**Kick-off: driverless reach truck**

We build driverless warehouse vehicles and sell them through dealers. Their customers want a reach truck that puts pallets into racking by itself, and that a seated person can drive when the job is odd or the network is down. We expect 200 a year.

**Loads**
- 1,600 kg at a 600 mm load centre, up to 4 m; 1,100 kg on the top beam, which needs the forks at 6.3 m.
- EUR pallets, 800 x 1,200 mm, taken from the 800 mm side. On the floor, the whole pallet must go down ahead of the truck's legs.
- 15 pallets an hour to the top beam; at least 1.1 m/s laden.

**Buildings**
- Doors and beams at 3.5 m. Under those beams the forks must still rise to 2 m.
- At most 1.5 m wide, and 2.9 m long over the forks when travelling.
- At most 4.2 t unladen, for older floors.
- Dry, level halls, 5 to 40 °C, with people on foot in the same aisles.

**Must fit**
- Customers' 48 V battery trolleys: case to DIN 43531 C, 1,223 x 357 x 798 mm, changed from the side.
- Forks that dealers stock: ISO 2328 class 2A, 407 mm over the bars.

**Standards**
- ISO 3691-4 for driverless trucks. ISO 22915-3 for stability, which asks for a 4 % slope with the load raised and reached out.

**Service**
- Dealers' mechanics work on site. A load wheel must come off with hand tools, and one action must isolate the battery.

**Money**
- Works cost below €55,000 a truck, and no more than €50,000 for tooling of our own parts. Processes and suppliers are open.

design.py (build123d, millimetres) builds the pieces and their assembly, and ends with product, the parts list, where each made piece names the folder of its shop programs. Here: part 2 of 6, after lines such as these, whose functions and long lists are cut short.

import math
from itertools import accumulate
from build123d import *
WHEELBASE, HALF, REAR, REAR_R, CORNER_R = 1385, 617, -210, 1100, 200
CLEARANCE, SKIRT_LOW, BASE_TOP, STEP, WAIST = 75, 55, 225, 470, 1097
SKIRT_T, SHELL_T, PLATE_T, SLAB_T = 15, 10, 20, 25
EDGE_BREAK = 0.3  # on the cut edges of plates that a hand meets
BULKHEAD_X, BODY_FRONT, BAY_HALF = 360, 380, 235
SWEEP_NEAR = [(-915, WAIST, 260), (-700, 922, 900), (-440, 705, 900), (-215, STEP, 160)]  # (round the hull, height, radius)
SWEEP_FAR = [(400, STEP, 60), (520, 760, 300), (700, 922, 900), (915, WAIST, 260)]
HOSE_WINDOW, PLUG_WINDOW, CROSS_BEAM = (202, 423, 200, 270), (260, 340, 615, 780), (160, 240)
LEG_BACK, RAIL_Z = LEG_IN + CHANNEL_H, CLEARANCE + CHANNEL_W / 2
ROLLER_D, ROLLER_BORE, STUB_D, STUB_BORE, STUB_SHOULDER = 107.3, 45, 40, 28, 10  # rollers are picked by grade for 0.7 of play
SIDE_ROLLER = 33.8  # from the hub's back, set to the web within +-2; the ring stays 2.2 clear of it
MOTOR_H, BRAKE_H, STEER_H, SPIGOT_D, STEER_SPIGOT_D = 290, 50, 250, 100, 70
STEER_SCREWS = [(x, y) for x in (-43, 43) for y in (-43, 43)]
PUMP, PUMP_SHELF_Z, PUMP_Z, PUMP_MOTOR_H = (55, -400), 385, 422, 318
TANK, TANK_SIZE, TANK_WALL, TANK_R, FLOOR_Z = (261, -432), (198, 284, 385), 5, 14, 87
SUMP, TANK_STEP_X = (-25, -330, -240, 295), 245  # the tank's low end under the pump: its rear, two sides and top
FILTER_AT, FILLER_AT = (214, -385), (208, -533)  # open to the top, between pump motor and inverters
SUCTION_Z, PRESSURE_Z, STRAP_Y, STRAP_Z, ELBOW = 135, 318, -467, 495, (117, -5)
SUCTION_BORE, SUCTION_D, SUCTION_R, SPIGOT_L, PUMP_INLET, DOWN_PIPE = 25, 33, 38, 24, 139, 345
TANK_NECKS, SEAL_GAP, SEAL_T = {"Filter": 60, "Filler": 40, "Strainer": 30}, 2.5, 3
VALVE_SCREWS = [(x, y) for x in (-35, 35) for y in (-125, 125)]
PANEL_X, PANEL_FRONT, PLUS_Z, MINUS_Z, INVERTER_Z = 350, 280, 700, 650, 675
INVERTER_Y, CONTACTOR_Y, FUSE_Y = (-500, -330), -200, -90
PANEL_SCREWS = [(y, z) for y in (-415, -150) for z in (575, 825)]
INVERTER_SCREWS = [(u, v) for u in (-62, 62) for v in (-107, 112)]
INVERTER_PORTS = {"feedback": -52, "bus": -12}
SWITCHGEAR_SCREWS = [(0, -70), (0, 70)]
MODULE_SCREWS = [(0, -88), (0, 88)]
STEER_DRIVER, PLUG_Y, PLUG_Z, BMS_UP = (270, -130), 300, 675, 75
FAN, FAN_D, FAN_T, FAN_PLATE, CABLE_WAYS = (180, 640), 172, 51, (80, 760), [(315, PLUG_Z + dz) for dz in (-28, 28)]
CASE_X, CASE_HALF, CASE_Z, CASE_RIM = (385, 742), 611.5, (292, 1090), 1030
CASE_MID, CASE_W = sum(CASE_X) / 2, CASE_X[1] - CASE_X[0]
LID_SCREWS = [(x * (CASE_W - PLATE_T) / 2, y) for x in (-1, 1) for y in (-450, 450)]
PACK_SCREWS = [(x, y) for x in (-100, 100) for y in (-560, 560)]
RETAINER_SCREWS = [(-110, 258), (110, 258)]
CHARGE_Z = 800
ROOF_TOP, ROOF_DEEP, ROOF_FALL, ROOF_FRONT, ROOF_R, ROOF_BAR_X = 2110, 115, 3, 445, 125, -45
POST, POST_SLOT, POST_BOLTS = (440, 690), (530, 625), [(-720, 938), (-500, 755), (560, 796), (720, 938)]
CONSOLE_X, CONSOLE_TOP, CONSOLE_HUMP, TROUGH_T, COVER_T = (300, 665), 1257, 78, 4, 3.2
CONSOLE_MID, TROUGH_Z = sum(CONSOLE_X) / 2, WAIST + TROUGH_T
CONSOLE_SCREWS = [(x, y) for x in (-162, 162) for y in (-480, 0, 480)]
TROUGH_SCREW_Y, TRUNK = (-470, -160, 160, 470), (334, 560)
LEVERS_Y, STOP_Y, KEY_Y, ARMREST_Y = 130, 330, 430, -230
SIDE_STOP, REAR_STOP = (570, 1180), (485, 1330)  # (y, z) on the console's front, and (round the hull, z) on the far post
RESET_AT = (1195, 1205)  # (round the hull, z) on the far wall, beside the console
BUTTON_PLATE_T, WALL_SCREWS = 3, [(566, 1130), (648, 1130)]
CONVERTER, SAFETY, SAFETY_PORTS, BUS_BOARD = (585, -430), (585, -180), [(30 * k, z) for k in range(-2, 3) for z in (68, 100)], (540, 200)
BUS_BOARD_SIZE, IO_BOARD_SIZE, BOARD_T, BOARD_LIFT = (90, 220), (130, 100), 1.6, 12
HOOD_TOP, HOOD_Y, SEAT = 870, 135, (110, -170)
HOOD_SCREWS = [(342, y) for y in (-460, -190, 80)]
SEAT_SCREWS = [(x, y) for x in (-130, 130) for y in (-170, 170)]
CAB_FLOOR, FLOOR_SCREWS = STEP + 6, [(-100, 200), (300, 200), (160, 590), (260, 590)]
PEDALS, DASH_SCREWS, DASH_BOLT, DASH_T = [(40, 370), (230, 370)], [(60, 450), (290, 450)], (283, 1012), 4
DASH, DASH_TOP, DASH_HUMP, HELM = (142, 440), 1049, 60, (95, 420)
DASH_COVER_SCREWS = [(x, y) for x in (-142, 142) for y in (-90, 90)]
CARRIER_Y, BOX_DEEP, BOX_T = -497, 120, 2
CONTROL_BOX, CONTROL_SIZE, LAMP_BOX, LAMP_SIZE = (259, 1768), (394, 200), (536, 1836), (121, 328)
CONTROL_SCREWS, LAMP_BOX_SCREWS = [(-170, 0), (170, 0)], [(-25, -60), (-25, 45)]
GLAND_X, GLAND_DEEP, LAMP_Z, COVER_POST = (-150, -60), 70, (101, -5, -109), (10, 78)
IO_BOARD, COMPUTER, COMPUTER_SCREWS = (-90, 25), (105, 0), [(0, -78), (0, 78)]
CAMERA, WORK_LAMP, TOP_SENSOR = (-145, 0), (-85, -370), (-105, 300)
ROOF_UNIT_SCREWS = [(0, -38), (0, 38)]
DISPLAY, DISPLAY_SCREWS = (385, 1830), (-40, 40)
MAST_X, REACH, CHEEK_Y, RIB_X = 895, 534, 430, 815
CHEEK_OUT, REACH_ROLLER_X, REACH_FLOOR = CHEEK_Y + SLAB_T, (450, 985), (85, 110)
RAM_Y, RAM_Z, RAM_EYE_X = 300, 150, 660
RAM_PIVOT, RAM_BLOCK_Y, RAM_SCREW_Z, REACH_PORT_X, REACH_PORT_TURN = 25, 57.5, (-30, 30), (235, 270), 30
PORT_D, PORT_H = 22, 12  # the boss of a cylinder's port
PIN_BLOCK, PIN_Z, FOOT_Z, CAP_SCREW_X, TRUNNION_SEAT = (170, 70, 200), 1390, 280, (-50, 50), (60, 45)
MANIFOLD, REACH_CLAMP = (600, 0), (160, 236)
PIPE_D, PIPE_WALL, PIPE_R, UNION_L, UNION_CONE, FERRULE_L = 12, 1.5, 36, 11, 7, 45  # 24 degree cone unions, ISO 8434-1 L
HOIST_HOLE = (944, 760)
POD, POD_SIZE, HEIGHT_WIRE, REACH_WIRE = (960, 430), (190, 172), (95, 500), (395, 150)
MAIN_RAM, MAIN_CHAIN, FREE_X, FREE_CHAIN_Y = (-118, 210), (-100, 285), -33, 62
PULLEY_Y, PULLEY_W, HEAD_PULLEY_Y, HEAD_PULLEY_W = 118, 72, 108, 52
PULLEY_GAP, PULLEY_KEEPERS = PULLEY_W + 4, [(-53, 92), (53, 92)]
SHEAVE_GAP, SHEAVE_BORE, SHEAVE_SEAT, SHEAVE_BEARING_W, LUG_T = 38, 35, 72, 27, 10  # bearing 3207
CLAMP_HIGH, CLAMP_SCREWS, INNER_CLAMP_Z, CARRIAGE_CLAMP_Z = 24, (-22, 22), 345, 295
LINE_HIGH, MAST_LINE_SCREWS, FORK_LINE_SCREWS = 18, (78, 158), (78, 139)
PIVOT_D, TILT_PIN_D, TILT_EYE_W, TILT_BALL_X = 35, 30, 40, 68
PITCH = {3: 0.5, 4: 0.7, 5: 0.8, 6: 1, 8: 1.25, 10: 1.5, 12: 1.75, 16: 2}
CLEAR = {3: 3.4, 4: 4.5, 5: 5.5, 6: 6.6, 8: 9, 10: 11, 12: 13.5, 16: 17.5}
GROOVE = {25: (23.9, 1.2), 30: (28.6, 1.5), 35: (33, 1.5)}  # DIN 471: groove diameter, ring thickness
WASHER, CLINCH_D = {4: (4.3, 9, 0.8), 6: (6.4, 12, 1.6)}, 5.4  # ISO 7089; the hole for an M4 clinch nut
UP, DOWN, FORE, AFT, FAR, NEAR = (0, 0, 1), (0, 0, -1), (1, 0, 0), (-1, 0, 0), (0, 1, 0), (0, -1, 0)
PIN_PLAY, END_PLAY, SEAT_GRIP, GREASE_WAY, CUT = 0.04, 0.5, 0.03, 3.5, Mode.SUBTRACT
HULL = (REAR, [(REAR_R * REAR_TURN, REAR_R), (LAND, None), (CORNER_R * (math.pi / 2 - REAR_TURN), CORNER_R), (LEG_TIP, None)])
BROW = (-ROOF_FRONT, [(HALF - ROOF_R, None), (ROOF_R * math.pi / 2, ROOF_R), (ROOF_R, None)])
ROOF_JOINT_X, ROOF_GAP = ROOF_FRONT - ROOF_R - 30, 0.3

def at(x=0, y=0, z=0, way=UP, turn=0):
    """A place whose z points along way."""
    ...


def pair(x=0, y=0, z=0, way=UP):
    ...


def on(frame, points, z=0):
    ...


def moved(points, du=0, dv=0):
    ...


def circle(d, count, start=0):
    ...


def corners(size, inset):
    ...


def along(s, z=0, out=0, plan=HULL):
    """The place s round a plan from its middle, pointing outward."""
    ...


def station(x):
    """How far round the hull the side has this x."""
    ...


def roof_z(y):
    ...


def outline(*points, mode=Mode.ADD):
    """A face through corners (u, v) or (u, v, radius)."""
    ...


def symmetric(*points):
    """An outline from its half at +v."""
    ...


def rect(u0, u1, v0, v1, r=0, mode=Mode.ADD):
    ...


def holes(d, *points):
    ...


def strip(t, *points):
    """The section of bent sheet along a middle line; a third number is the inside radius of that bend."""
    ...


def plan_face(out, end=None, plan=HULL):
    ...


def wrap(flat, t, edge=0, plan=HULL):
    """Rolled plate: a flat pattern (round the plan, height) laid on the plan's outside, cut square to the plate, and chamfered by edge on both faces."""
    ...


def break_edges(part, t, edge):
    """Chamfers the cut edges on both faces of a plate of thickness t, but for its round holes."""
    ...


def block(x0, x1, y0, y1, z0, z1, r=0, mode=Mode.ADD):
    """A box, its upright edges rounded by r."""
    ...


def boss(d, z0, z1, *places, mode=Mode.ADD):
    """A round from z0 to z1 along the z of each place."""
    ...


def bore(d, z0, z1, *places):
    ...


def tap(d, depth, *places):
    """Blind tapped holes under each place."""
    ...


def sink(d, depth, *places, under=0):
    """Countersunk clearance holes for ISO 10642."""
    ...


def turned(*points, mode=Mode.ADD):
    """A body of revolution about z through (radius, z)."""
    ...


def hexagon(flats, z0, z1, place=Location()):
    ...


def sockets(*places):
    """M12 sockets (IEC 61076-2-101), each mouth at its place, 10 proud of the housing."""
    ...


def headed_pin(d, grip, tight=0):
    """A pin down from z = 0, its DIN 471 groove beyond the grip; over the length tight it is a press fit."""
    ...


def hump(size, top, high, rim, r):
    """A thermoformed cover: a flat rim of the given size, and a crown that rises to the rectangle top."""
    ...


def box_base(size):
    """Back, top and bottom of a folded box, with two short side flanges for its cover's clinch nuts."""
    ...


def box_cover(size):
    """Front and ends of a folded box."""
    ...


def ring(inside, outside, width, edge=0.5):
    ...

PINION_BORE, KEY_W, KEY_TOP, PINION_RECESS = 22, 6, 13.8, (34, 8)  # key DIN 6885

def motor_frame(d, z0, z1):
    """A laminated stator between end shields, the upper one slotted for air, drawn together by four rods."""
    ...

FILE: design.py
def make_brake():
    with BuildPart() as part:
        turned((15.2, 0), (75, 0), (75, 8), (71, 8), (71, 16), (75, 16), (75, BRAKE_H, 3), (15.2, BRAKE_H))
        bore(CLEAR[6], 0, BRAKE_H, *circle(132, 3, 60))
        bore(4, BRAKE_H - 10, BRAKE_H, *circle(70, 2, 90))
    return part.part


ENCODER_PORTS = [Rot(0, 0, turn) * at(38, 0, 14, FORE) for turn in (-15, 45)]


def make_encoder(ports=ENCODER_PORTS):
    with BuildPart() as part:
        boss(80, 0, 3)
        boss(58, 3, 24)
        sockets(*ports)
        bore(12.2, 0, 20)
        bore(CLEAR[4], 0, 3, *circle(70, 2, 90))
    return part.part


def make_steering_motor():
    with BuildPart() as part:
        boss(STEER_SPIGOT_D - 0.06, -15, 0)
        block(-55, 55, -55, 55, 0, 12, 12)
        turned((0, 12), (45, 12), (45, 95), (49, 95), (49, 125), (45, 125), (45, STEER_H - 40), (49, STEER_H - 40), (49, STEER_H, 4), (0, STEER_H))
        block(40, 62, -20, 20, 135, 175, 4)
        bore(28.1, -15, 40)
        bore(12.1, 40, STEER_H)
        bore(CLEAR[8], 0, 12, *STEER_SCREWS)
        bore(4, STEER_H - 10, STEER_H, *circle(70, 2, 90))
    return part.part


def make_steering_shaft():
    with BuildPart() as part:
        turned((0, -48), (10.5, -48), (10.98, -47.5), (10.98, -27), (14, -27), (14, 39.9), (6, 39.9), (6, STEER_H + 18), (0, STEER_H + 18))
        block(0, KEY_TOP - 0.3, 0.02 - KEY_W / 2, KEY_W / 2 - 0.02, -46, -29)
        bore(6, -48, -32)
    return part.part


# ---------------------------------------------------------------- hydraulic supply and switchgear

PUMP_SOCKET = Rot(0, 0, -17) * at(103, 0, 185, FORE)


def make_pump_motor():
    with BuildPart() as part:
        with BuildSketch():
            Circle(100)
            with PolarLocations(100, 3, 60):
                SlotOverall(76, 40)
            holes(CLEAR[8], *circle(240, 3, 60))
        extrude(amount=12)
        motor_frame(200, 12, PUMP_MOTOR_H)
        block(-18, 18, -68, 68, PUMP_MOTOR_H, PUMP_MOTOR_H + 20, 6)
        boss(8, PUMP_MOTOR_H + 20, PUMP_MOTOR_H + 38, *[(0, y) for y in (-45, 0, 45)])
        sockets(PUMP_SOCKET)
        bore(82.6, 0, 8)  # SAE A flange
        bore(10, 0, 24, *circle(106.4, 2))
    return part.part


def make_gear_pump():
    with BuildPart() as part:
        boss(82.5, 0, 6)  # SAE A flange
        with BuildSketch():
            Ellipse(66, 48)
            holes(CLEAR[10], *circle(106.4, 2))
        extrude(amount=-14)
        block(-43, 43, -40, 40, -125, -14, 14)
        boss(16, -134, -125, *corners((90, 80), 15))
        hexagon(27, 0, 14, at(0, 40, PRESSURE_Z - PUMP_Z, FAR))
        boss(36, -PUMP_INLET, -125)
        boss(SUCTION_BORE, -PUMP_INLET - SPIGOT_L, -PUMP_INLET)
    return part.part


def make_rubber_mount():
    with BuildPart() as part:
        boss(40, 0, 25)
        boss(8, -10, 0)
        bore(8, 13, 25)
    return part.part


TANK_HOLES = [*on(at(-TANK[0], -TANK[1]), (FILTER_AT, FILLER_AT), TANK_SIZE[2]), at(PUMP[0] - TANK[0], SUMP[1] - TANK[1], SUCTION_Z - FLOOR_Z, NEAR)]


def make_oil_tank():
    """Rotomoulded, parted across x, with a waist for its strap. It holds 25 litres and is filled to 23, of which full lift draws 9.7."""
    with BuildPart() as part:
        add(tank_body(0))
        add(tank_body(TANK_WALL), mode=CUT)
        for d, place in zip(TANK_NECKS.values(), TANK_HOLES):
            bore(d + 2 * SEAL_GAP, -2 * TANK_WALL, 0, place)
    return part.part


def tank_seal(d):
    """A grommet in the tank's wall; the neck squeezes it by a sixth."""
    inside, hole, low = d / 2 + SEAL_GAP - SEAL_T, d / 2 + SEAL_GAP, -TANK_WALL - SEAL_T
    with BuildPart() as part:
        turned((inside, low), (hole, low), (hole + 1.5, -TANK_WALL), (hole, -TANK_WALL), (hole, 0), (hole + 4, 0), (hole + 4, SEAL_T), (inside, SEAL_T))
    return part.part


def barbed_neck(name, length):
    """The section of a fitting's neck, with a barb behind the grommet."""
    r, z = TANK_NECKS[name] / 2, -TANK_WALL - 2 * SEAL_T
    return [(0, -length), (r - 2, -length), (r, 2 - length), (r, z - 5), (r + 0.8, z), (r, z), (r, 0)]


def tank_body(inset):
    (w, d, h), ease = TANK_SIZE, 0.4 * inset
    x, y, top = w / 2 - inset, d / 2 - inset, h - inset
    rear, near, far, low = SUMP[0] - TANK[0] + inset, SUMP[1] - TANK[1] + inset, SUMP[2] - TANK[1] - inset, SUMP[3] - FLOOR_Z - inset
    with BuildPart() as part:
        block(-x, x, -y, y, inset, top)
        block(TANK_STEP_X - TANK[0] + inset, x, -y, far, inset, top)
        block(rear, x, near, far, inset, low)
        fillet(part.edges().filter_by(lambda e: e.is_interior), TANK_R + inset)
        fillet(part.edges().filter_by(lambda e: sharp(part.part, e)), TANK_R - inset)
        with BuildSketch(Plane.YZ), Locations((STRAP_Y - TANK[1], top)):
            outline((-24 - ease, -8, 8 + inset), (24 + ease, -8, 8 + inset), (42 + ease, 10), (-42 - ease, 10))
        extrude(amount=w, both=True, mode=CUT)
    return part.part


def sharp(solid, edge):
    """Whether two faces meet at an angle in this edge."""
    normals = [face.normal_at(edge @ 0.5) for face in solid.faces() if edge in face.edges()]
    return normals[0].dot(normals[-1]) < 0.9


def make_tank_strap():
    w, top = TANK_SIZE[0] + 2, FLOOR_Z + TANK_SIZE[2] - 8 + 1.5
    with BuildPart() as part:
        with BuildSketch(Plane.XZ):
            strip(3, (-1.5, STRAP_Z + 16), (-1.5, top, 3), (-w - 1.5, top, 3), (-w - 1.5, top - 80))
        extrude(amount=20, both=True)
        bore(CLEAR[8], 0, 3, at(z=STRAP_Z, way=AFT))
    return part.part


def make_return_filter():
    """Its down pipe ends in a diffuser, under the oil at every height of lift."""
    with BuildPart() as part:
        turned(*barbed_neck("Filter", 180), (42, 0), (42, 36), (34, 46), (0, 46))
        boss(32, -DOWN_PIPE, -180)
        boss(48, -DOWN_PIPE, 45 - DOWN_PIPE)
        bore(28, 3 - DOWN_PIPE, -180)
        bore(24, 0, 24, at(z=22 - DOWN_PIPE, way=NEAR), at(z=22 - DOWN_PIPE, way=FORE))  # away from the sump
        boss(10, 36, 50, *circle(66, 4, 45))
        hexagon(30, 36, 52, at(0, 0, 20, FAR))
        boss(22, 52, ELBOW[0], at(0, 0, 20, FAR))
        block(-13, 13, ELBOW[0] - 13, ELBOW[0] + 13, ELBOW[1], 33, 4)
    return part.part


def make_filler_cap():
    with BuildPart() as part:
        turned(*barbed_neck("Filler", 60), (26, 0), (26, 18), (32, 18), (32, 42, 6), (0, 42))
    return part.part


def make_suction_strainer():
    with BuildPart() as part:
        turned(*barbed_neck("Strainer", 80), (22, 0), (22, 3), (0, 3))
        boss(SUCTION_BORE, 3, 3 + SPIGOT_L)
    return part.part


def bent_tube(outside, inside, first, second, r):
    """One square bend in the plane y = 0: the legs run from the corner along +x and +z."""
    with BuildPart() as part:
        with BuildLine() as path:
            FilletPolyline((first, 0, 0), (0, 0, 0), (0, 0, second), radius=r)
        with BuildSketch(Plane.YZ.offset(first)):
            Circle(outside / 2)
            holes(inside, (0, 0))
        sweep(path=path.line)
    return part.part


def make_suction_elbow():
    return bent_tube(SUCTION_D, SUCTION_BORE - 0.2, SUMP[1] - SEAL_T - 3 - PUMP[1], PUMP_Z - PUMP_INLET - SUCTION_Z, SUCTION_R)


def make_hose_clip():
    r = SUCTION_D / 2
    with BuildPart() as part:
        boss(SUCTION_D + 1.6, -4.5, 4.5)
        block(-10, 10, r, r + 9, -6, 6, 2)
        bore(SUCTION_D - 0.1, -6, 6)
    return part.part


def make_pressure_sensor():
    with BuildPart() as part:
        boss(GAUGE_THREAD, -12, 0)
        hexagon(22, 0, 10)
        boss(21, 10, 55)
        sockets(at(z=65))
    return part.part


VALVE_PORTS = {"P": -100, "T": -68, "lift": -36, "tilt": 0, "shift A": 24, "shift B": 48, "reach A": 76, "reach B": 100}
GAUGE_PORT, GAUGE_THREAD = at(45, VALVE_PORTS["lift"] + 16, 25, FORE), 14  # ISO 6149, on the load's side of the lift's holding valve


def make_valve_block():
    with BuildPart() as part:
        block(-45, 45, -137, 137, 0, 10, 6)
        block(-45, 45, -115, 115, 10, 80, 4)
        boss(38, 80, 135, *[(x, y) for x in (-22, 22) for y in (-66, -22, 22, 66)])
        block(-45, 45, -90, 90, 135, 160, 8)
        sockets(at(55, 70, 148, FORE))
        for y in VALVE_PORTS.values():
            hexagon(19, 0, 14, at(45, y, 50, FORE))
        bore(GAUGE_THREAD, -14, 0, GAUGE_PORT)
        bore(CLEAR[8], 0, 10, *VALVE_SCREWS)
    return part.part


def panel_place(y):
    return at(PANEL_X, y, INVERTER_Z, AFT)


def make_cooling_plate():
    with BuildPart() as part:
        with BuildSketch(Plane.YZ):
            rect(-585, -30, 556, 845, 10)
            holes(CLEAR[8], *PANEL_SCREWS)
            holes(6, *[p for y in INVERTER_Y for p in moved(INVERTER_SCREWS, y, INVERTER_Z)])
            holes(6, *[p for y in (CONTACTOR_Y, FUSE_Y) for p in moved(SWITCHGEAR_SCREWS, y, INVERTER_Z)])
        extrude(amount=BULKHEAD_X - PANEL_X)
    return part.part


def switchgear(width, height, foot, screws, studs):
    """A unit on the cooling plate, with M8 studs on its front."""
    deep = PANEL_X - PANEL_FRONT
    block(-width / 2, width / 2, -foot, foot + 4, 0, 8, 6)
    block(-width / 2, width / 2, -height / 2, height / 2, 8, deep, 8)
    boss(8, deep, deep + 16, *[(u, z - INVERTER_Z) for u, z in studs])
    bore(CLEAR[6], 0, 8, *screws)


def make_inverter():
    with BuildPart() as part:
        switchgear(150, 196, 116, INVERTER_SCREWS, [(0, PLUS_Z), (0, MINUS_Z)])
        boss(8, 0, 18, *[at(u, 98, 35, FAR) for u in (-45, 0, 45)])
        for u in INVERTER_PORTS.values():
            block(u - 18, u + 18, -82, -58, 70, 78, 4)
    return part.part


def make_contactor():
    with BuildPart() as part:
        switchgear(72, 116, 80, SWITCHGEAR_SCREWS, [(-20, PLUS_Z), (20, PLUS_Z)])
        block(-9, 9, -60, -44, 50, 74, 2)
    return part.part


def make_fuse_block():
    with BuildPart() as part:
        switchgear(100, 116, 80, SWITCHGEAR_SCREWS, [(u, z) for u in (-30, 30) for z in (PLUS_Z, MINUS_Z)])
        block(-12, 12, 13, 37, 70, 82, 3)
    return part.part


def bus_bar(*studs):
    with BuildPart() as part:
        with BuildSketch(Plane.YZ):
            rect(min(studs) - 14, max(studs) + 14, -15, 15, 5)
            holes(CLEAR[8], *[(y, 0) for y in studs])
        extrude(amount=-5)
    return part.part


PLUS_STUDS, MINUS_STUDS, LINK_STUDS = (*INVERTER_Y, CONTACTOR_Y - 20), (*INVERTER_Y, FUSE_Y - 30), (CONTACTOR_Y + 20, FUSE_Y - 30)


def make_plus_bar():
    return bus_bar(*PLUS_STUDS)


def make_minus_bar():
    return bus_bar(*MINUS_STUDS)


def make_fuse_link():
    return bus_bar(*LINK_STUDS)


def module(high, plugs, finned=True):
    """A potted controller on a foot plate, its sockets toward -x."""
    with BuildPart() as part:
        block(-55, 55, -98, 98, 0, 6, 8)
        block(-55, 55, -78, 78, 6, high, 6)
        for y in plugs:
            block(-63, -55, y - 20, y + 20, 18, 42, 2)
        if finned:
            with Locations((0, 0, high)), GridLocations(0, 14, 1, 10):
                Box(112, 7, 14, mode=CUT)
        bore(CLEAR[4], 0, 6, *MODULE_SCREWS)
    return part.part


def make_steering_driver():
    return module(55, (-50, 0, 50))


def make_converter():
    return module(65, (-40, 40))


def make_safety_controller():
    with BuildPart() as part:
        add(module(120, (-50, 0, 50), finned=False))
        sockets(*[at(-65, y, z, AFT) for y, z in SAFETY_PORTS])
    return part.part


# ---------------------------------------------------------------- battery in its heavy case

def make_case_end(edge=EDGE_BREAK):
    with BuildPart() as part:
        with BuildSketch(Plane.XZ):
            outline((-CASE_W / 2, CASE_Z[0]), (CASE_W / 2, CASE_Z[0]), (CASE_W / 2, CASE_Z[1], 22), (-CASE_W / 2, CASE_Z[1], 22))
            holes(26, (-88, CASE_Z[1] - 36), (88, CASE_Z[1] - 36))  # lifting eyes
        extrude(amount=PLATE_T / 2, both=True)
        break_edges(part, PLATE_T, edge)
    return part.part


def make_charge_end(edge=EDGE_BREAK):
    with BuildPart() as part:
        add(make_case_end(edge=0))
        with BuildSketch(Plane.XZ):
            rect(-55, 55, CHARGE_Z - 35, CHARGE_Z + 35, 15)
        extrude(amount=PLATE_T, both=True, mode=CUT)
        break_edges(part, PLATE_T, edge)
    return part.part


def case_wall():
    block(-PLATE_T / 2, PLATE_T / 2, PLATE_T - CASE_HALF, CASE_HALF - PLATE_T, CASE_Z[0], CASE_RIM)
    tap(6, 14, *[at(0, y, CASE_RIM) for _, y in LID_SCREWS[:2]])


def make_case_front():
    with BuildPart() as part:
        case_wall()
    return part.part


def make_case_back():
    with BuildPart() as part:
        case_wall()
        with BuildSketch(Plane.YZ):
            rect(*PLUG_WINDOW, 20)
        extrude(amount=PLATE_T, both=True, mode=CUT)
    return part.part


def make_case_floor():
    with BuildPart() as part:
        block(PLATE_T - CASE_W / 2, CASE_W / 2 - PLATE_T, PLATE_T - CASE_HALF, CASE_HALF - PLATE_T, 0, SLAB_T)
        bore(12, 0, SLAB_T, *PACK_SCREWS)
    return part.part


def make_case_lid():
    with BuildPart() as part:
        block(-CASE_W / 2, CASE_W / 2, PLATE_T + 2 - CASE_HALF, CASE_HALF - PLATE_T - 2, 0, 3, 4)
        bore(7.5, 0, 3, *LID_SCREWS)
    return part.part


def make_battery_pack():
    plug_z, charge_z = (z - CASE_Z[0] - SLAB_T for z in (PLUG_Z, CHARGE_Z))
    with BuildPart() as part:
        block(-140, 140, -580, 580, 0, 8, 10)
        block(-148, 148, -535, 535, 8, 560, 12)
        with Locations((0, 0, 566)), GridLocations(0, 262, 1, 4):
            Box(270, 245, 12)
        block(-148, -128, PLUG_Y - 18, PLUG_Y + 18, plug_z - 40, plug_z + 40, mode=CUT)
        boss(14, -9, 0, at(-156, PLUG_Y, plug_z + BMS_UP, AFT))
        block(-46, 46, 530, 585, charge_z - 24, charge_z + 24, 3)  # charging socket DIN 43589
        block(-40, 40, 565, 585, charge_z - 18, charge_z + 18, mode=CUT)
        bore(CLEAR[12], 0, 8, *PACK_SCREWS)
    return part.part


def make_battery_plug():
    """DIN 43589, with an angled cable hood. Its handle stands in the open foot well, where one pull isolates the battery."""
    with BuildPart() as part:
        block(-95, 20, -18.02, 18.02, -40.02, 40.02, 4)
        with BuildSketch(Plane.XZ):
            rect(-140, -85, -55, 55, 16)
            rect(-128, -95, -43, 43, 8, CUT)
        extrude(amount=9, both=True)
    return part.part


def make_battery_retainer():
    with BuildPart() as part:
        with BuildSketch(Plane.XZ):
            outline((-CASE_W / 2 + 5, BASE_TOP + 3), (CASE_W / 2 + 3, BASE_TOP + 3), (CASE_W / 2 + 3, 342, 6), (110, 336, 60), (45, 296, 60), (-CASE_W / 2 + 5, 296, 6))
            holes(CLEAR[8], *RETAINER_SCREWS)
        extrude(amount=4, both=True)
    return part.part


# ---------------------------------------------------------------- overhead guard, MAG welded

def roof_band(mode=Mode.ADD, end=None, plan=HULL, way=1):
    """The sloping roof's rim in a flat pattern round a plan; way is -1 for one that is turned to face forward."""
    marks, deep = [(end or station(ROOF_JOINT_X)) * k / 60 for k in range(-60, 61)], ROOF_DEEP / math.cos(math.radians(ROOF_FALL))
    low, top = (Edge.make_spline([(s, roof_z(way * along(s, 0, -SHELL_T / 2, plan).position.Y) - drop) for s in marks]) for drop in (deep, 0))
    add(Face(Wire([low, Edge.make_line(low @ 1, top @ 1), top, Edge.make_line(top @ 0, low @ 0)])), mode=mode)


def post_head(side, z):
    """The corners at which a post flares into the roof, from its rear edge to its front edge."""
    rear, front = POST
    return [(side * rear, z - 75, 160), (side * (rear - 90), z - 22), (side * (rear - 90), z + 40), (side * (front + 35), z + 40),
            (side * (front + 35), z - 6), (side * front, z - 22, 40)]


def make_near_wall(edge=EDGE_BREAK):
    """Post and side wall behind the seat, with two vent slots."""
    end = -station(CONSOLE_X[1])
    with BuildPart() as part:
        with BuildSketch(mode=Mode.PRIVATE) as flat:
            seam = [(s, z + 3, r) for s, z, r in SWEEP_NEAR[:2]] + [(-POST[0], SWEEP_NEAR[2][1] + 3)]
            outline((end, WAIST + 3), *seam, *post_head(-1, ROOF_TOP - ROOF_DEEP), (-POST[1], 1205, 20), (-800, CONSOLE_TOP, 200), (end, CONSOLE_TOP, 15))
            rect(-POST_SLOT[1], -POST_SLOT[0], 1540, 1890, 30, CUT)
            for z in (1112, 1132):
                rect(-station(315), -station(140), z, z + 10, 5, CUT)
            roof_band(CUT)
        wrap(flat.sketch, SHELL_T, edge)
        bore(8, -SHELL_T - 1, 1, *[at(x, -HALF, z, NEAR) for x, z in WALL_SCREWS])  # for an accessory, shut by screws
    return part.part


def make_far_wall(edge=EDGE_BREAK):
    end = station(CONSOLE_X[1])
    with BuildPart() as part:
        with BuildSketch(mode=Mode.PRIVATE) as flat:
            seam = [(s, z + 3, r) for s, z, r in SWEEP_FAR[:0:-1]] + [(POST[0] + 12, 600), (POST[0], 600)]
            outline((end, WAIST + 3), *seam, *post_head(1, roof_z(HALF) - ROOF_DEEP), (POST[1], 1135, 30), (870, 1135, 60), (945, CONSOLE_TOP, 40), (end, CONSOLE_TOP, 15))
            rect(*POST_SLOT, 1420, 1870, 30, CUT)
            roof_band(CUT)
        wrap(flat.sketch, SHELL_T, edge)
        bore(44, -SHELL_T - 2, 1, along(*REAR_STOP), along(*RESET_AT))
    return part.part


def make_button_plate():
    """A panel thin enough for the rear stop button or the reset button, over a hole in the far wall that clears its nut."""
    with BuildPart() as part:
        block(-28, 28, -32, 32, 0, BUTTON_PLATE_T, 8)
        bore(22.3, 0, BUTTON_PLATE_T)  # IEC 60947-5-1 panel hole
    return part.part


def make_roof_hoop(edge=EDGE_BREAK):
    with BuildPart() as part:
        with BuildSketch(mode=Mode.PRIVATE) as flat:
            roof_band()
        wrap(flat.sketch, SHELL_T, edge)
    return part.part


def make_roof_brow(edge=EDGE_BREAK):
    end = BROW[1][0][0] + BROW[1][1][0] + ROOF_FRONT - ROOF_R - ROOF_JOINT_X
    with BuildPart() as part:
        with BuildSketch(mode=Mode.PRIVATE) as flat:
            roof_band(end=end, plan=BROW, way=-1)
        with Locations(Rot(0, 0, 180)):
            wrap(flat.sketch, SHELL_T, edge, BROW)
    return part.part


def make_roof_bar():
    centre = along(station(BULKHEAD_X) - BULKHEAD_X, out=-CORNER_R).position
    half = centre.Y + math.sqrt((CORNER_R - SHELL_T) ** 2 - (centre.X - ROOF_BAR_X) ** 2)
    with BuildPart() as part:
        with BuildSketch(Plane.YZ):
            outline((-half, roof_z(-half) - 70), (half, roof_z(half) - 70), (half, roof_z(half)), (-half, roof_z(-half)))
        extrude(amount=SHELL_T)
    return part.part


def make_roof_slat():
    with BuildPart() as part:
        block(0, ROOF_FRONT - ROOF_BAR_X - 2 * SHELL_T, -4, 4, -50, 0)
    return part.part


def make_roof_plate(edge=EDGE_BREAK):
    units = (CAMERA, WORK_LAMP, TOP_SENSOR)
    with BuildPart() as part:
        with BuildSketch():
            add(plan_face(-5))
            rect(REAR, ROOF_BAR_X + 5, -520, 520, mode=Mode.INTERSECT)
            holes(24, *units)
            holes(4, *[p for unit in units for p in moved(ROOF_UNIT_SCREWS, *unit)])
        extrude(amount=4)
        break_edges(part, 4, edge)
    return part.part


def make_post_boss():
    return ring(CLEAR[16], 36, 60, 1)


TROUGH_HOLES = [*pair(*TRUNK, TROUGH_Z), *pair(CONSOLE_X[0], TRUNK[1], 1195, AFT)]


def make_trough_grommet():
    r, t = 22, TROUGH_T
    with BuildPart() as part:
        turned((r - 2, -t - 2), (r, -t - 2), (r + 1, -t), (r, -t), (r, 0), (r + 3, 0), (r + 3, 2), (r - 2, 2))
    return part.part


def make_roof_bush():
    with BuildPart() as part:
        turned((10, -4), (12.3, -4), (12.3, 0), (15, 0), (15, 2), (10, 2))
    return part.part


def make_console_trough():
    """Ties the two walls together over the battery, and houses the low-voltage gear."""
    (x0, x1), t = CONSOLE_X, TROUGH_T
    x0, x1, low, top = x0 + t / 2, x1 - t / 2, WAIST + t / 2, CONSOLE_TOP - t / 2
    with BuildPart() as part:
        with BuildSketch(Plane.XZ):
            strip(t, (x0 + 32, top), (x0, top, t), (x0, low, t), (x1, low, t), (x1, top, t), (x1 - 32, top))
        extrude(amount=HALF - SHELL_T, both=True)
        bore(4, top - t, top + t, *moved(CONSOLE_SCREWS, CONSOLE_MID))
        bore(44, -t, 0, *TROUGH_HOLES)
        bore(22.3, -t, 0, *pair(CONSOLE_X[1], *SIDE_STOP, FORE))  # IEC 60947-5-1 panel holes
        bore(12.5, WAIST, TROUGH_Z, *[(BULKHEAD_X + PLATE_T / 2, y) for y in TROUGH_SCREW_Y])
        bore(4, WAIST, TROUGH_Z, *moved(MODULE_SCREWS, *CONVERTER), *moved(MODULE_SCREWS, *SAFETY))
        bore(4.2, WAIST, TROUGH_Z, *moved(BUS_BOARD_SCREWS, *BUS_BOARD))
    return part.part


def make_box_carrier():
    """Hangs the control box and the lamp box from the roof's brow."""
    z = CONTROL_BOX[1]
    with BuildPart() as part:
        with BuildSketch(Plane.XZ):
            outline((70, z - 45, 8), (530, z - 45, 8), (530, 1990, 20), (ROOF_FRONT + 15, 2070), (ROOF_FRONT, 2070), (ROOF_FRONT, z + 45, 20), (70, z + 45, 8))
            holes(6, *moved(CONTROL_SCREWS, *CONTROL_BOX), *moved(LAMP_BOX_SCREWS, *LAMP_BOX))
        extrude(amount=-8)
    return part.part


def make_display_rail(edge=EDGE_BREAK):
    top, (x, z) = roof_z(HALF) - ROOF_DEEP + 40, DISPLAY
    with BuildPart() as part:
        with BuildSketch(Plane.XZ):
            outline((95, z - 22), (x + 60, z - 22, 8), (x + 60, z + 22, 8), (285, z + 22, 8), (285, top), (255, top), (255, z + 22, 8), (125, z + 22, 8), (125, top), (95, top))
            holes(CLEAR[6], *[(x + dx, z) for dx in DISPLAY_SCREWS])
        extrude(amount=8)
        break_edges(part, 8, edge)
    return part.part


# ---------------------------------------------------------------- cab

HOOD_LINE = [(-100, -425), (-160, -250, 500), (-152, HOOD_Y, 130), (BULKHEAD_X - 2, HOOD_Y)]


def make_motor_cover():
    with BuildPart() as part:
        with BuildSketch():
            strip(2, *HOOD_LINE)
        extrude(amount=HOOD_TOP - STEP)
        with BuildSketch(Plane.XZ.offset(-HOOD_Y)):
            rect(FAN_PLATE[0] - 2, BODY_FRONT, -20, FAN_PLATE[1] + 2 - STEP, 12)  # it lifts off round the fan plate
            with Locations((170, 350)), GridLocations(130, 20, 2, 3):
                SlotOverall(110, 8)  # cooling slots
        extrude(amount=2, both=True, mode=CUT)
    return part.part


FAN_SCREWS = circle(162, 2, 135)


def make_fan_plate():
    """The fixed part of the motor bay's wall: it carries the fan behind a grille, and passes the battery's cables."""
    x, top = FAN_PLATE
    with BuildPart() as part:
        with BuildSketch(Plane.XZ):
            outline((x, STEP), (BULKHEAD_X, STEP), (BULKHEAD_X, top), (x, top, 10))
            for dz in range(-66, 67, 12):
                with Locations((FAN[0], FAN[1] + dz)):
                    SlotOverall(2 * round(math.sqrt(74 ** 2 - dz ** 2)), 8, mode=CUT)
            holes(4, *moved(FAN_SCREWS, *FAN))
            holes(44, *CABLE_WAYS)
        extrude(amount=TROUGH_T)
    return part.part


def make_bay_fan():
    """Blows cab air over motors, inverters and tank; it leaves by the open floor."""
    with BuildPart() as part:
        r = FAN_D / 2
        turned((73, 0), (r, 0), (r, 7), (76, 7), (76, FAN_T - 7), (r, FAN_T - 7), (r, FAN_T), (73, FAN_T))
        boss(66, 6, FAN_T)
        with Locations((0, 0, FAN_T / 2 + 3)), PolarLocations(52, 5):
            Box(44, 3, FAN_T - 6)
        bore(CLEAR[4], 0, FAN_T, *FAN_SCREWS)
    return part.part


def make_seat_deck(edge=EDGE_BREAK):
    with BuildPart() as part:
        with BuildSketch():
            outline((BULKHEAD_X - 2, HOOD_Y + 4), (-156, HOOD_Y + 4, 134), (-164, -250, 500), (-104, -427), (-20, -505, 60), (100, -550, 40), (125, -603),
                    (200, -603), (200, -525, 15), (BULKHEAD_X - 2, -525))
            holes(CLEAR[8], *HOOD_SCREWS, *moved(SEAT_SCREWS, *SEAT))
        extrude(amount=5)
        break_edges(part, 5, edge)
    return part.part


def make_seat():
    """The driver faces +y, with the mast at the right hand."""
    with BuildPart() as part:
        with BuildSketch(Plane.YZ):
            outline((-230, 35), (230, 35, 35), (230, 140, 45), (-60, 112, 500), (-230, 120))
        extrude(amount=205, both=True)
        fillet(part.faces().filter_by(Axis.X).edges().filter_by(lambda e: e.center().Y > -229), 25)
        for z, y, w, d in ((60, -255, 340, 100), (200, -262, 356, 104), (380, -280, 330, 84), (445, -287, 290, 66), (468, -290, 220, 36)):
            with BuildSketch(Plane.XY.offset(z)):
                rect(-w / 2, w / 2, y - d / 2, y + d / 2, 0.45 * d)
        loft(ruled=True)
        block(-160, 160, -210, 200, 0, 40, 20)
        bore(8, 0, 18, *SEAT_SCREWS)
    return part.part


def foot_well(gap):
    """The plan of the floor between hull, bulkhead and motor cover."""
    add(plan_face(-SHELL_T - gap, station(BULKHEAD_X - gap)))
    rect(REAR, BULKHEAD_X, 0, HALF, mode=Mode.INTERSECT)
    rect(-157 - gap, 2 * BULKHEAD_X, -HALF, HOOD_Y + 1 + gap, 132 + gap, CUT)


def make_floor_plate():
    with BuildPart() as part:
        with BuildSketch():
            foot_well(3)
            rect(295, BULKHEAD_X + 20, 520, HALF + 20, 15, CUT)
            holes(7.5, *FLOOR_SCREWS)
            holes(64, *[along(s, 0, -SHELL_T - 8).position for s, _ in POST_BOLTS[2:]])  # it lifts out past the post sockets
            holes(6, *DASH_SCREWS, *[(x + dx, y) for x, y in PEDALS for dx in (-50, 50)])
            holes(24, *PEDALS)
        extrude(amount=CAB_FLOOR - STEP)
    return part.part


def make_floor_mat():
    with BuildPart() as part:
        with BuildSketch():
            foot_well(6)
            rect(REAR, BULKHEAD_X, 0, 310, mode=Mode.INTERSECT)
            holes(18, *FLOOR_SCREWS[:2])
        extrude(amount=5)
    return part.part


def make_step_trim():
    with BuildPart() as part:
        with BuildSketch():
            add(plan_face(0))
            add(plan_face(-SHELL_T - 1), mode=CUT)
            rect(REAR, 0, -145, 340, mode=Mode.INTERSECT)
        extrude(amount=10)
    return part.part

def make_pedal():
    with BuildPart() as part:
        block(-62, 62, -50, 50, 0, 5, 8)
        with BuildSketch(Plane.YZ):
            outline((-45, 5), (25, 5), (25, 52), (60, 80), (54, 88), (-45, 14))
        extrude(amount=38, both=True)
        bore(CLEAR[6], 0, 5, (-50, 0), (50, 0))
    return part.part


DASH_LINE = [(435, CAB_FLOOR + 1), (470, CAB_FLOOR + 1, 2), (470, 860, 2), (306, 980, 2), (306, DASH_TOP - DASH_T)]


def make_dash_panel():
    with BuildPart() as part:
        with BuildSketch(Plane.YZ.offset(-10)):
            strip(2, *DASH_LINE)
        extrude(amount=BULKHEAD_X + 8)
        bore(7.5, STEP, CAB_FLOOR + 4, *DASH_SCREWS)
    return part.part


def make_dash_top():
    with BuildPart() as part:
        with BuildSketch():
            rect(-12, BULKHEAD_X - 2, 305, 572, 3)
            rect(300, BULKHEAD_X + 20, 520, HALF, 12, CUT)
            holes(4, *moved(DASH_COVER_SCREWS, *DASH), *moved(circle(76, 3), *HELM))
            holes(24, HELM)
        extrude(amount=-DASH_T)
    return part.part


def make_dash_cheek():
    with BuildPart() as part:
        with BuildSketch(Plane.YZ):
            outline((470, CAB_FLOOR + 4), *[p[:2] for p in DASH_LINE[2:]], (520, DASH_TOP - DASH_T), (520, CAB_FLOOR + 4))
        extrude(amount=-2)
    return part.part


def make_dash_lug():
    y, z = DASH_BOLT
    with BuildPart() as part:
        with BuildSketch(Plane.YZ):
            outline((y - 16, z - 25, 12), (y + 22, z - 25), (y + 22, z + 25), (y - 16, z + 25, 12))
            holes(10.5, DASH_BOLT)
        extrude(amount=-6)
    return part.part


DASH_COVER = ((308, 262), (-105, 95, -80, 75), DASH_HUMP, 22, 40)
CONSOLE_COVER = ((CONSOLE_X[1] - CONSOLE_X[0], 2 * (HALF - SHELL_T) - 4), (-82, 118, -545, 545), CONSOLE_HUMP, 30, 50)


def make_dash_cover():
    with BuildPart() as part:
        hump(*DASH_COVER)
        bore(5.5, 0, COVER_T, *DASH_COVER_SCREWS)
        bore(50, DASH_HUMP - 2 * COVER_T, DASH_HUMP, (HELM[0] - DASH[0], HELM[1] - DASH[1]))
    return part.part


def make_helm_sensor():
    with BuildPart() as part:
        boss(90, 0, 5)
        boss(60, 5, 45)
        boss(44, 45, 95)
        bore(20.1, 30, 95)
        bore(CLEAR[4], 0, 5, *circle(76, 3))
    return part.part


def make_helm_shaft():
    with BuildPart() as part:
        boss(20, 30.1, 105)
        block(-7, 7, -7, 7, 105, 124)
        bore(8, 108, 124)
    return part.part


def make_steering_wheel():
    with BuildPart() as part:
        turned((0, 0), (25, 0), (30, 10), (88, 28), (110, 26, 10), (110, 50, 10), (86, 50, 8), (84, 38), (30, 24), (0, 24))
        bore(48, 0, 60, *circle(114, 5, 18))
        boss(14, 45, 58, (0, -98))
        with Locations((0, -98, 70)):
            Sphere(19)
        block(-7.05, 7.05, -7.05, 7.05, 0, 19, mode=CUT)
        bore(CLEAR[8], 19, 24)
    return part.part


def make_console_cover():
    with BuildPart() as part:
        hump(*CONSOLE_COVER)
        bore(5.8, 0, COVER_T, *CONSOLE_SCREWS)
        bore(22.3, CONSOLE_HUMP - 2 * COVER_T, CONSOLE_HUMP, (0, STOP_Y), (0, KEY_Y))  # IEC 60947-5-1 panel holes
        bore(48, CONSOLE_HUMP - 2 * COVER_T, CONSOLE_HUMP, (0, LEVERS_Y))
        bore(CLEAR[5], CONSOLE_HUMP - 2 * COVER_T, CONSOLE_HUMP, (-40, LEVERS_Y), (40, LEVERS_Y))
    return part.part


def make_lever_unit():  # levers for lift, reach, tilt and shift, direction rocker and horn button
    with BuildPart() as part:
        block(-60, 80, -45, 45, 0, 20, 20)
        for x in (-38, -6, 26, 58):
            boss(10, 20, 45, (x, 0))
            block(x - 10, x + 10, -7, 7, 45, 68, 5)
        block(-42, -6, -38, -22, 20, 28, 4)
        boss(18, 20, 26, (26, -30))
        boss(46, -25, 0)
        bore(5, 0, 12, (-40, 0), (40, 0))
    return part.part


def make_armrest():
    with BuildPart() as part:
        block(-60, 70, -190, 190, 0, 22, 40)
        fillet(part.edges().group_by(Axis.Z)[-1], 14)
    return part.part


def panel_unit(*head):
    """A device for a 22.3 panel hole, held by a ring nut."""
    with BuildPart() as part:
        turned((0, -40), (11, -40), (11, 0), *head)
    return part.part


def make_stop_button():
    return panel_unit((16, 0), (16, 10), (10, 10), (10, 18), (20, 18), (20, 32, 8), (0, 32))


def make_key_switch():
    return panel_unit((15, 0), (15, 12, 2), (5, 12), (5, 28, 2), (0, 28))


def make_reset_button():
    """Its collar stands proud, so that nobody presses it in passing."""
    return panel_unit((15, 0), (15, 10, 1), (11, 10), (11, 8), (0, 8))


def make_signal_lamp(r=28):
    return panel_unit((r, 0), (r, 8), (r - 3, 8), (r - 3, r, r - 9), (0, r))


def make_ring_nut():
    with BuildPart() as part:
        hexagon(27, 0, 6)
        bore(22, 0, 6)
    return part.part


def make_display():
    with BuildPart() as part:
        block(-85, 85, -60, 60, 0, 35, 12)
        block(-72, 72, -45, 48, 33.5, 35, 3, CUT)
        bore(6, 0, 12, *[(dx, 0) for dx in DISPLAY_SCREWS])
    return part.part


# ---------------------------------------------------------------- automation on the guard

BUS_BOARD_SCREWS = corners(BUS_BOARD_SIZE, 6) + [(x, 0) for x in (6 - BUS_BOARD_SIZE[0] / 2, BUS_BOARD_SIZE[0] / 2 - 6)]
IO_BOARD_SCREWS = corners(IO_BOARD_SIZE, 6)
LINK_Z, LINK_DEEP, ROOF_GLAND_X = 1800, 85, -165  # cable ways to the lamp box and the roof


def make_control_box():
    half = CONTROL_SIZE[1] / 2
    with BuildPart() as part:
        box_base(CONTROL_SIZE)
        bore(CLEAR[6], 0, BOX_T, *CONTROL_SCREWS)
        bore(CLINCH_D, 0, BOX_T, *moved(COMPUTER_SCREWS, *COMPUTER))
        bore(4.2, 0, BOX_T, *moved(IO_BOARD_SCREWS, *IO_BOARD))
        bore(22.3, -BOX_T, 0, *[at(x, -half, GLAND_DEEP, NEAR) for x in GLAND_X], at(ROOF_GLAND_X, half, GLAND_DEEP - 30, FAR))
    return part.part


def link_slot(x, v):
    """Open to the back, so that the cover goes on over the cables."""
    with BuildSketch(Plane.YZ.offset(x)) as slot:
        outline((v - 11, -1), (v + 11, -1), (v + 11, LINK_DEEP + 12, 10), (v - 11, LINK_DEEP + 12, 10))
    extrude(slot.sketch, amount=2 * BOX_T, both=True, mode=CUT)


def make_slot_trim():
    with BuildPart() as part:
        for half, depth in ((11, -BOX_T), (15, 1.5)):
            with BuildSketch(Plane.YZ):
                outline((-half, 30), (half, 30), (half, LINK_DEEP + half + 1, half - 1), (-half, LINK_DEEP + half + 1, half - 1))
                rect(-9.5, 9.5, 0, LINK_DEEP + 10.5, 8.5, CUT)
            extrude(amount=depth)
    return part.part


def make_cover_post():
    with BuildPart() as part:
        block(-5, 5, -5, 5, BOX_T, BOX_DEEP - BOX_T)
        tap(4, 10, at(z=BOX_DEEP - BOX_T))
    return part.part


def make_cover_latch():
    with BuildPart() as part:
        block(-15, 15, -18, 18, 0, 4, 3)
        boss(20, 4, 8)
        block(-6, 6, -1, 1, 5, 8, mode=CUT)
        boss(4, -10, 0)
    return part.part


def make_control_cover():
    with BuildPart() as part:
        box_cover(CONTROL_SIZE)
        bore(5.5, BOX_DEEP - BOX_T, BOX_DEEP, COVER_POST)
        link_slot(CONTROL_SIZE[0] / 2, LINK_Z - CONTROL_BOX[1])
    return part.part


def make_lamp_box():
    with BuildPart() as part:
        box_base(LAMP_SIZE)
        bore(CLEAR[6], 0, BOX_T, *LAMP_BOX_SCREWS)
        bore(22.3, -BOX_T, 0, at(0, -LAMP_SIZE[1] / 2, GLAND_DEEP - 25, NEAR))
    return part.part


def make_lamp_cover():
    with BuildPart() as part:
        box_cover(LAMP_SIZE)
        bore(22.3, BOX_DEEP - BOX_T, BOX_DEEP, *[(0, v) for v in LAMP_Z])
        link_slot(-LAMP_SIZE[0] / 2, LINK_Z - LAMP_BOX[1])
    return part.part


def make_conduit_gland():
    with BuildPart() as part:
        turned((0, -10), (11, -10), (11, 0), (16, 0), (16, 10), (18, 10), (18, 30), (14, 48), (0, 48))
        hexagon(34, 0, 8)
        bore(18, -10, 48)
    return part.part


def make_aerial():
    with BuildPart() as part:
        turned((0, -12), (11, -12), (11, 0), (14, 0), (14, 8), (8, 14), (7, 60), (5, 140, 4), (0, 140))
    return part.part


def make_computer():
    with BuildPart() as part:
        block(-45, 45, -86, 86, 0, 3, 4)
        block(-50, 50, -70, 70, 3, 58, 4)
        with Locations((0, 0, 58)), GridLocations(10, 0, 9, 1):
            Box(5, 142, 20, mode=CUT)
        bore(CLEAR[4], 0, 3, *COMPUTER_SCREWS)
    return part.part


def bare_board(size, screws):
    with BuildPart() as part:
        with BuildSketch():
            Rectangle(*size)
            holes(3.2, *screws)
        extrude(amount=BOARD_T)
    return part.part


def make_bus_board():
    return bare_board(BUS_BOARD_SIZE, BUS_BOARD_SCREWS)


def make_interface_board():
    return bare_board(IO_BOARD_SIZE, IO_BOARD_SCREWS)


def make_board_pillar():
    with BuildPart() as part:
        boss(4.2, 0, BOARD_LIFT)
        bore(3, 0, BOARD_LIFT)
    return part.part


def make_camera_foot():
    with BuildPart() as part:
        turned((12, 0), (46, 0), (46, 7), (45, 8), (28, 8), (28, 39), (27, 40), (12, 40))
        bore(CLEAR[4], 0, 8, *ROOF_UNIT_SCREWS)
        sink(4, 40, *[at(x, 0, 0, DOWN) for x in (-20, 20)])
    return part.part


def make_camera():
    with BuildPart() as part:
        turned((0, 0), (28, 0), (36, 14), (36, 72, 34), (0, 72))
        boss(34, 0, 46, Pos(0, 0, 36) * Rot(0, -60, 0))
        bore(4, 0, 10, (-20, 0), (20, 0))
    return part.part


def roof_foot():
    block(-20, 20, -48, 48, 0, 8, 10)
    bore(CLEAR[4], 0, 8, *ROOF_UNIT_SCREWS)


def make_work_lamp():
    with BuildPart() as part:
        with Locations((0, 0, 66)):
            Box(76, 100, 52)
        fillet(part.edges(), 20)
        block(-10, 10, -20, 20, 8, 45, 5)
        roof_foot()
    return part.part


def make_top_sensor():
    with BuildPart() as part:
        block(-20, 20, -26, 26, 8, 40, 5)
        boss(18, 0, 26, at(0, -12, 24, AFT), at(0, 12, 24, AFT))
        roof_foot()
    return part.part


def make_tie_mount():
    with BuildPart() as part:
        block(-14, 14, -14, 14, 0, 2, 3)
        block(-8, 8, -5, 5, 2, 7)
        block(-4, 4, -5, 5, 2, 5, mode=CUT)
    return part.part


# ---------------------------------------------------------------- reach carriage

CAP_Z = PIN_Z - PIN_BLOCK[2] / 2 - PLATE_T
DRUM_R = 55  # of the height encoder
POD_SCREWS, HEIGHT_ENCODER = [(-55, -60), (-55, 60)], (MAST_X + HEIGHT_WIRE[0] - DRUM_R, 430)


def make_reach_cheek(edge=EDGE_BREAK):
    with BuildPart() as part:
        with BuildSketch(Plane.XZ):
            outline((400, REACH_FLOOR[0], 20), (1040, REACH_FLOOR[0]), (1040, 260, 30), (975, 340, 60), (962, CAP_Z), (812, CAP_Z), (790, 300, 60), (720, 205, 60), (400, 205, 20))
            holes(STUB_D, *[(x, RAIL_Z) for x in REACH_ROLLER_X])
            holes(CLEAR[16], *[(MAST_X + dx, FOOT_Z) for dx in (-25, 25)])
            holes(16, HOIST_HOLE)  # for a hoist ring, shut by a screw
            holes(6, *moved(POD_SCREWS, *POD), *[(HEIGHT_ENCODER[0], HEIGHT_ENCODER[1] + dz) for dz in (-75, 75)])
        extrude(amount=SLAB_T / 2, both=True)
        break_edges(part, SLAB_T, edge)
    return part.part


def make_reach_floor():
    with BuildPart() as part:
        with BuildSketch():
            symmetric((740, CHEEK_Y), (480, CHEEK_Y), (480, 360), (560, 240, 60))
            holes(8, *moved([(0, -35), (0, 35)], *MANIFOLD))
            holes(6, (520, REACH_WIRE[0]))
        extrude(amount=SLAB_T)
    return part.part


def make_toe_bar():
    with BuildPart() as part:
        block(0, 60, -CHEEK_Y, CHEEK_Y, 0, SLAB_T)
    return part.part


def make_upright_rib():
    with BuildPart() as part:
        block(0, 12, -20, 20, 0, CAP_Z - 400)
    return part.part


def make_upright_cap():
    with BuildPart() as part:
        block(-PIN_BLOCK[0] / 2, PIN_BLOCK[0] / 2, -PIN_BLOCK[1], 0, 0, PLATE_T)
        bore(CLEAR[16], 0, PLATE_T, *[(x, -46) for x in CAP_SCREW_X])
    return part.part


def make_pin_block():
    """Carries the mast's trunnion in a blind, bushed bore; its outer face is y = 0."""
    w, d, h = PIN_BLOCK
    with BuildPart() as part:
        block(-w / 2, w / 2, -d, 0, -h / 2, h / 2)
        bore(TRUNNION_SEAT[0], -TRUNNION_SEAT[1], 0, at(y=-d, way=NEAR))
        tap(16, 32, *[at(x, -46, -h / 2, DOWN) for x in CAP_SCREW_X])
    return part.part


def make_trunnion_bush():
    return ring(50, TRUNNION_SEAT[0] + 0.08, TRUNNION_SEAT[1], 1)


def make_ram_lug():
    high = RAM_Z - REACH_FLOOR[1]
    with BuildPart() as part:
        with BuildSketch(Plane.XZ):
            outline((-45, -high), (60, -high), (28, 28, 24), (-28, 28, 24))
            holes(25.3, (0, 0))
        extrude(amount=6, both=True)
    return part.part


def make_hose_guide():
    with BuildPart() as part:
        with BuildSketch(Plane.YZ):
            outline((-70, REACH_FLOOR[1]), (-40, REACH_FLOOR[1]), (-40, 202, 15), (20, 202, 8), (20, 268, 8), (-70, 268, 20))
            holes(6, *[(0, REACH_CLAMP[1] + dz) for dz in CLAMP_SCREWS])
        extrude(amount=LUG_T)
    return part.part


def make_roller_stub():
    """Hollow, so that the side roller is set from behind once the stage is in."""
    r, hole = (ROLLER_BORE + SEAT_GRIP) / 2, STUB_BORE / 2
    with BuildPart() as part:
        turned((hole, -14), (STUB_D / 2 - 1.2, -14), (STUB_D / 2 - 0.2, -13), (STUB_D / 2 - 0.2, 0), (30, 0), (30, STUB_SHOULDER), (r, STUB_SHOULDER), (r, 36.5), (r - 1, 37.5), (hole, 37.5))
    return part.part


def make_roller_hub():
    with BuildPart() as part:
        turned((0, 8), (STUB_BORE / 2 - 0.3, 8), (STUB_BORE / 2 - 0.3, 28), (ROLLER_BORE / 2, 28), (ROLLER_BORE / 2, 0.5), (ROLLER_BORE / 2 + 0.5, 0), (35, 0), (35, 31), (0, 31))
        boss(22, -7, 7, at(z=SIDE_ROLLER - 11, way=FORE))
    return part.part


def barrel(outside, inside, rod, length, room, *ports):
    """A cylinder tube along z, shut at z = 0; room is where its piston runs, and ports are the faces of its bosses."""
    boss(outside, 0, length)
    for place in ports:
        boss(PORT_D, -PORT_H - 3, 0, place)
    bore(inside, *room)
    bore(rod + 0.1, room[1], length)


def port(outside, z, way):
    return at(z=z, way=way) * Pos(0, 0, outside / 2 + PORT_H)


def piston_rod(inside, rod, start, end, piston=30):
    boss(inside - 0.1, start, start + piston)
    boss(rod, start, end)


REACH_BASE = -20  # the cylinder's closed end
REACH_ROOM = (20, 50 + REACH)
REACH_PIPES = [(REACH_ROOM[0] - 2, REACH_PORT_X[0] - REACH_BASE), (REACH_ROOM[1] + 2, REACH_PORT_X[1] - REACH_BASE)]  # from each end of the bore to its port
REACH_ENDS, REACH_PORTS = ([Rot(0, 0, REACH_PORT_TURN) * port(70, z, FORE) for z in row] for row in zip(*REACH_PIPES))


def make_reach_barrel():
    """Swings on trunnions, so that its rod follows the rails. Transfer pipes bring both its ports behind the bulkhead."""
    z, half = BODY_FRONT + RAM_PIVOT - REACH_BASE, RAM_BLOCK_Y - SLAB_T / 2 - 0.2
    with BuildPart() as part:
        block(-half, half, -40, 40, z - 18, z + 18, 20)
        boss(25 - 2 * PIN_PLAY, -half - SLAB_T + 1, half + SLAB_T - 1, at(z=z, way=FORE))
        barrel(70, 50, 32, REACH + 86, REACH_ROOM, *REACH_ENDS, *REACH_PORTS)
        for span in map(sorted, REACH_PIPES):
            boss(PIPE_D, *span, *circle(80, 1, REACH_PORT_TURN))
            bore(8, span[0] - 5, span[1] + 5, *circle(80, 1, REACH_PORT_TURN))
        bore(7, -29, -7, *REACH_ENDS)
        bore(7, -7, 0, *REACH_PORTS)
    return part.part


def make_ram_block():
    with BuildPart() as part:
        block(-RAM_PIVOT, RAM_PIVOT, -SLAB_T / 2, SLAB_T / 2, -45, 45)
        bore(25, -SLAB_T, SLAB_T, at(way=FAR))
        bore(CLEAR[12], -RAM_PIVOT, RAM_PIVOT, *[at(z=z, way=FORE) for z in RAM_SCREW_Z])
    return part.part


def make_reach_rod():
    """Its eye has a spherical bearing, which floats along the pin."""
    eye = at(z=RAM_EYE_X - REACH_BASE, way=FORE)
    with BuildPart() as part:
        piston_rod(50, 32, 20, eye.position.Z - 20)
        boss(56, -11.5, 11.5, eye)
        boss(32, -14.5, 14.5, eye)
        bore(25, -20, 20, eye)
    return part.part


def pin(d, grip, tight=0):
    with BuildPart() as part:
        headed_pin(d, grip, tight)
    return part.part


def greased_pin(d, grip):
    """Fast in the first lug of a clevis, and drilled from its head to the bearing in the middle."""
    with BuildPart() as part:
        headed_pin(d, grip, PLATE_T)
        bore(6, -3, 5)
        bore(6 - PITCH[6], -grip / 2 - 4, 5)
        bore(GREASE_WAY, 0, d, at(z=-grip / 2, way=FAR))
    return part.part


def circlip(d, grip):
    """In the groove of a headed pin."""
    with BuildPart() as part:
        with BuildSketch(Plane.XY.offset(-grip - END_PLAY - 0.05)):
            Circle(d / 2 + 3.5)
            holes(GROOVE[d][0], (0, 0))
            rect(0, d, -1.5, 1.5, mode=CUT)
        extrude(amount=-GROOVE[d][1])
    return part.part


RAM_GRIP, SHEAVE_GRIP, PULLEY_GRIP = 64, SHEAVE_GAP + 2 * LUG_T, PULLEY_GAP + 2 * LUG_T
PIVOT_GRIP, TILT_GRIP = 3 * PLATE_T + 2, TILT_EYE_W + 2 * PLATE_T + 2
CROSSHEAD_GRIP = HEAD_PULLEY_Y + FREE_CHAIN_Y + SHEAVE_BEARING_W


def make_ram_pin():
    return pin(25, RAM_GRIP)


PIPE_X, UNION_Y, SWEPT_ELBOW = -12, 60, (90, 62)
LIFT_PORTS = {"in": at(-70, 25, 65, AFT, 180), "near": at(PIPE_X, -UNION_Y, 25, NEAR), "far": at(PIPE_X, UNION_Y, 25, FAR), "free": at(PIPE_X, UNION_Y, 65, FAR)}
UNIONS = {12: (18, 22), 15: (22, 27)}  # tube size: thread, and its nut's flats
LIFT_TUBES = {"in": 15, "near": PIPE_D, "far": PIPE_D, "free": 12}


def union(tube, place):
    """A threaded stud with a seat for the tube's end."""
    boss(UNIONS[tube][0], 0, UNION_L, place)
    bore(tube + 0.4, UNION_L - UNION_CONE, UNION_L, place)


def union_nut(tube, length):
    """Screwed on such a stud, 2 short of its root."""
    thread, flats = UNIONS[tube]
    hexagon(flats, 2, length)
    bore(thread, 0, UNION_L)


def make_pipe_nut():
    with BuildPart() as part:
        union_nut(PIPE_D, 18)
        bore(PIPE_D - 0.05, UNION_L, 18)
    return part.part


def make_lift_fitting():
    """A swept elbow, which stands far enough from the hose's clamp for a U of 90 radius."""
    tube, (reach, drop) = LIFT_TUBES["in"], SWEPT_ELBOW
    with BuildPart() as part:
        union_nut(tube, 18)
        with BuildLine() as path:
            FilletPolyline((0, 0, 18), (0, 0, drop), (reach, 0, drop), radius=2 * tube)
        with BuildSketch(Plane.XY.offset(18)):
            Circle(tube / 2)
        sweep(path=path.line)
        boss(24, reach - 32, reach, at(z=drop, way=FORE))
    return part.part


def make_free_fitting():
    with BuildPart() as part:
        union_nut(LIFT_TUBES["free"], 18)
        boss(LIFT_TUBES["free"], 18, 24)
        boss(21, 24, UNION_L + FERRULE_L)
    return part.part


PIPE_LEGS = (MAST_X + MAIN_RAM[0] - 30 - PORT_H - MANIFOLD[0] - PIPE_X - UNION_L + UNION_CONE, MAIN_RAM[1] - UNION_Y - UNION_L + UNION_CONE)


def make_ram_pipe():
    """Seamless tube from the manifold to a main ram; both stand on the reach carriage."""
    return bent_tube(PIPE_D, PIPE_D - 2 * PIPE_WALL, *PIPE_LEGS, PIPE_R)


def make_lift_manifold():
    with BuildPart() as part:
        block(-60, 30, -50, 50, 0, 90, 3)
        for name, place in LIFT_PORTS.items():
            hexagon(24, 50 - UNION_Y, 0, place)
            union(LIFT_TUBES[name], place)
        bore(CLEAR[8], 0, 90, (0, -35), (0, 35))
    return part.part


def hose_clamp(d):
    """Two shells round a hose bundle along y."""
    with BuildPart() as part:
        block(-30, 30, -15, 15, 0, 2 * CLAMP_HIGH, 4)
        bore(d, -15, 15, at(z=CLAMP_HIGH, way=FAR))
        bore(CLEAR[6], 0, 2 * CLAMP_HIGH, *[(x, 0) for x in CLAMP_SCREWS])
        bore(11.5, 41, 2 * CLAMP_HIGH, *[(x, 0) for x in CLAMP_SCREWS])
    return part.part


def line_clamp(lines, screws):
    """Two shells with a seat for each line."""
    with BuildPart() as part:
        block(screws[0] - 8, screws[1] + 8, -15, 15, 0, 2 * LINE_HIGH, 4)
        for x, d in lines:
            bore(d, -15, 15, at(x, 0, LINE_HIGH, FAR))
        bore(CLEAR[6], 0, 2 * LINE_HIGH, *[(x, 0) for x in screws])
        bore(11.5, 30, 2 * LINE_HIGH, *[(x, 0) for x in screws])
    return part.part
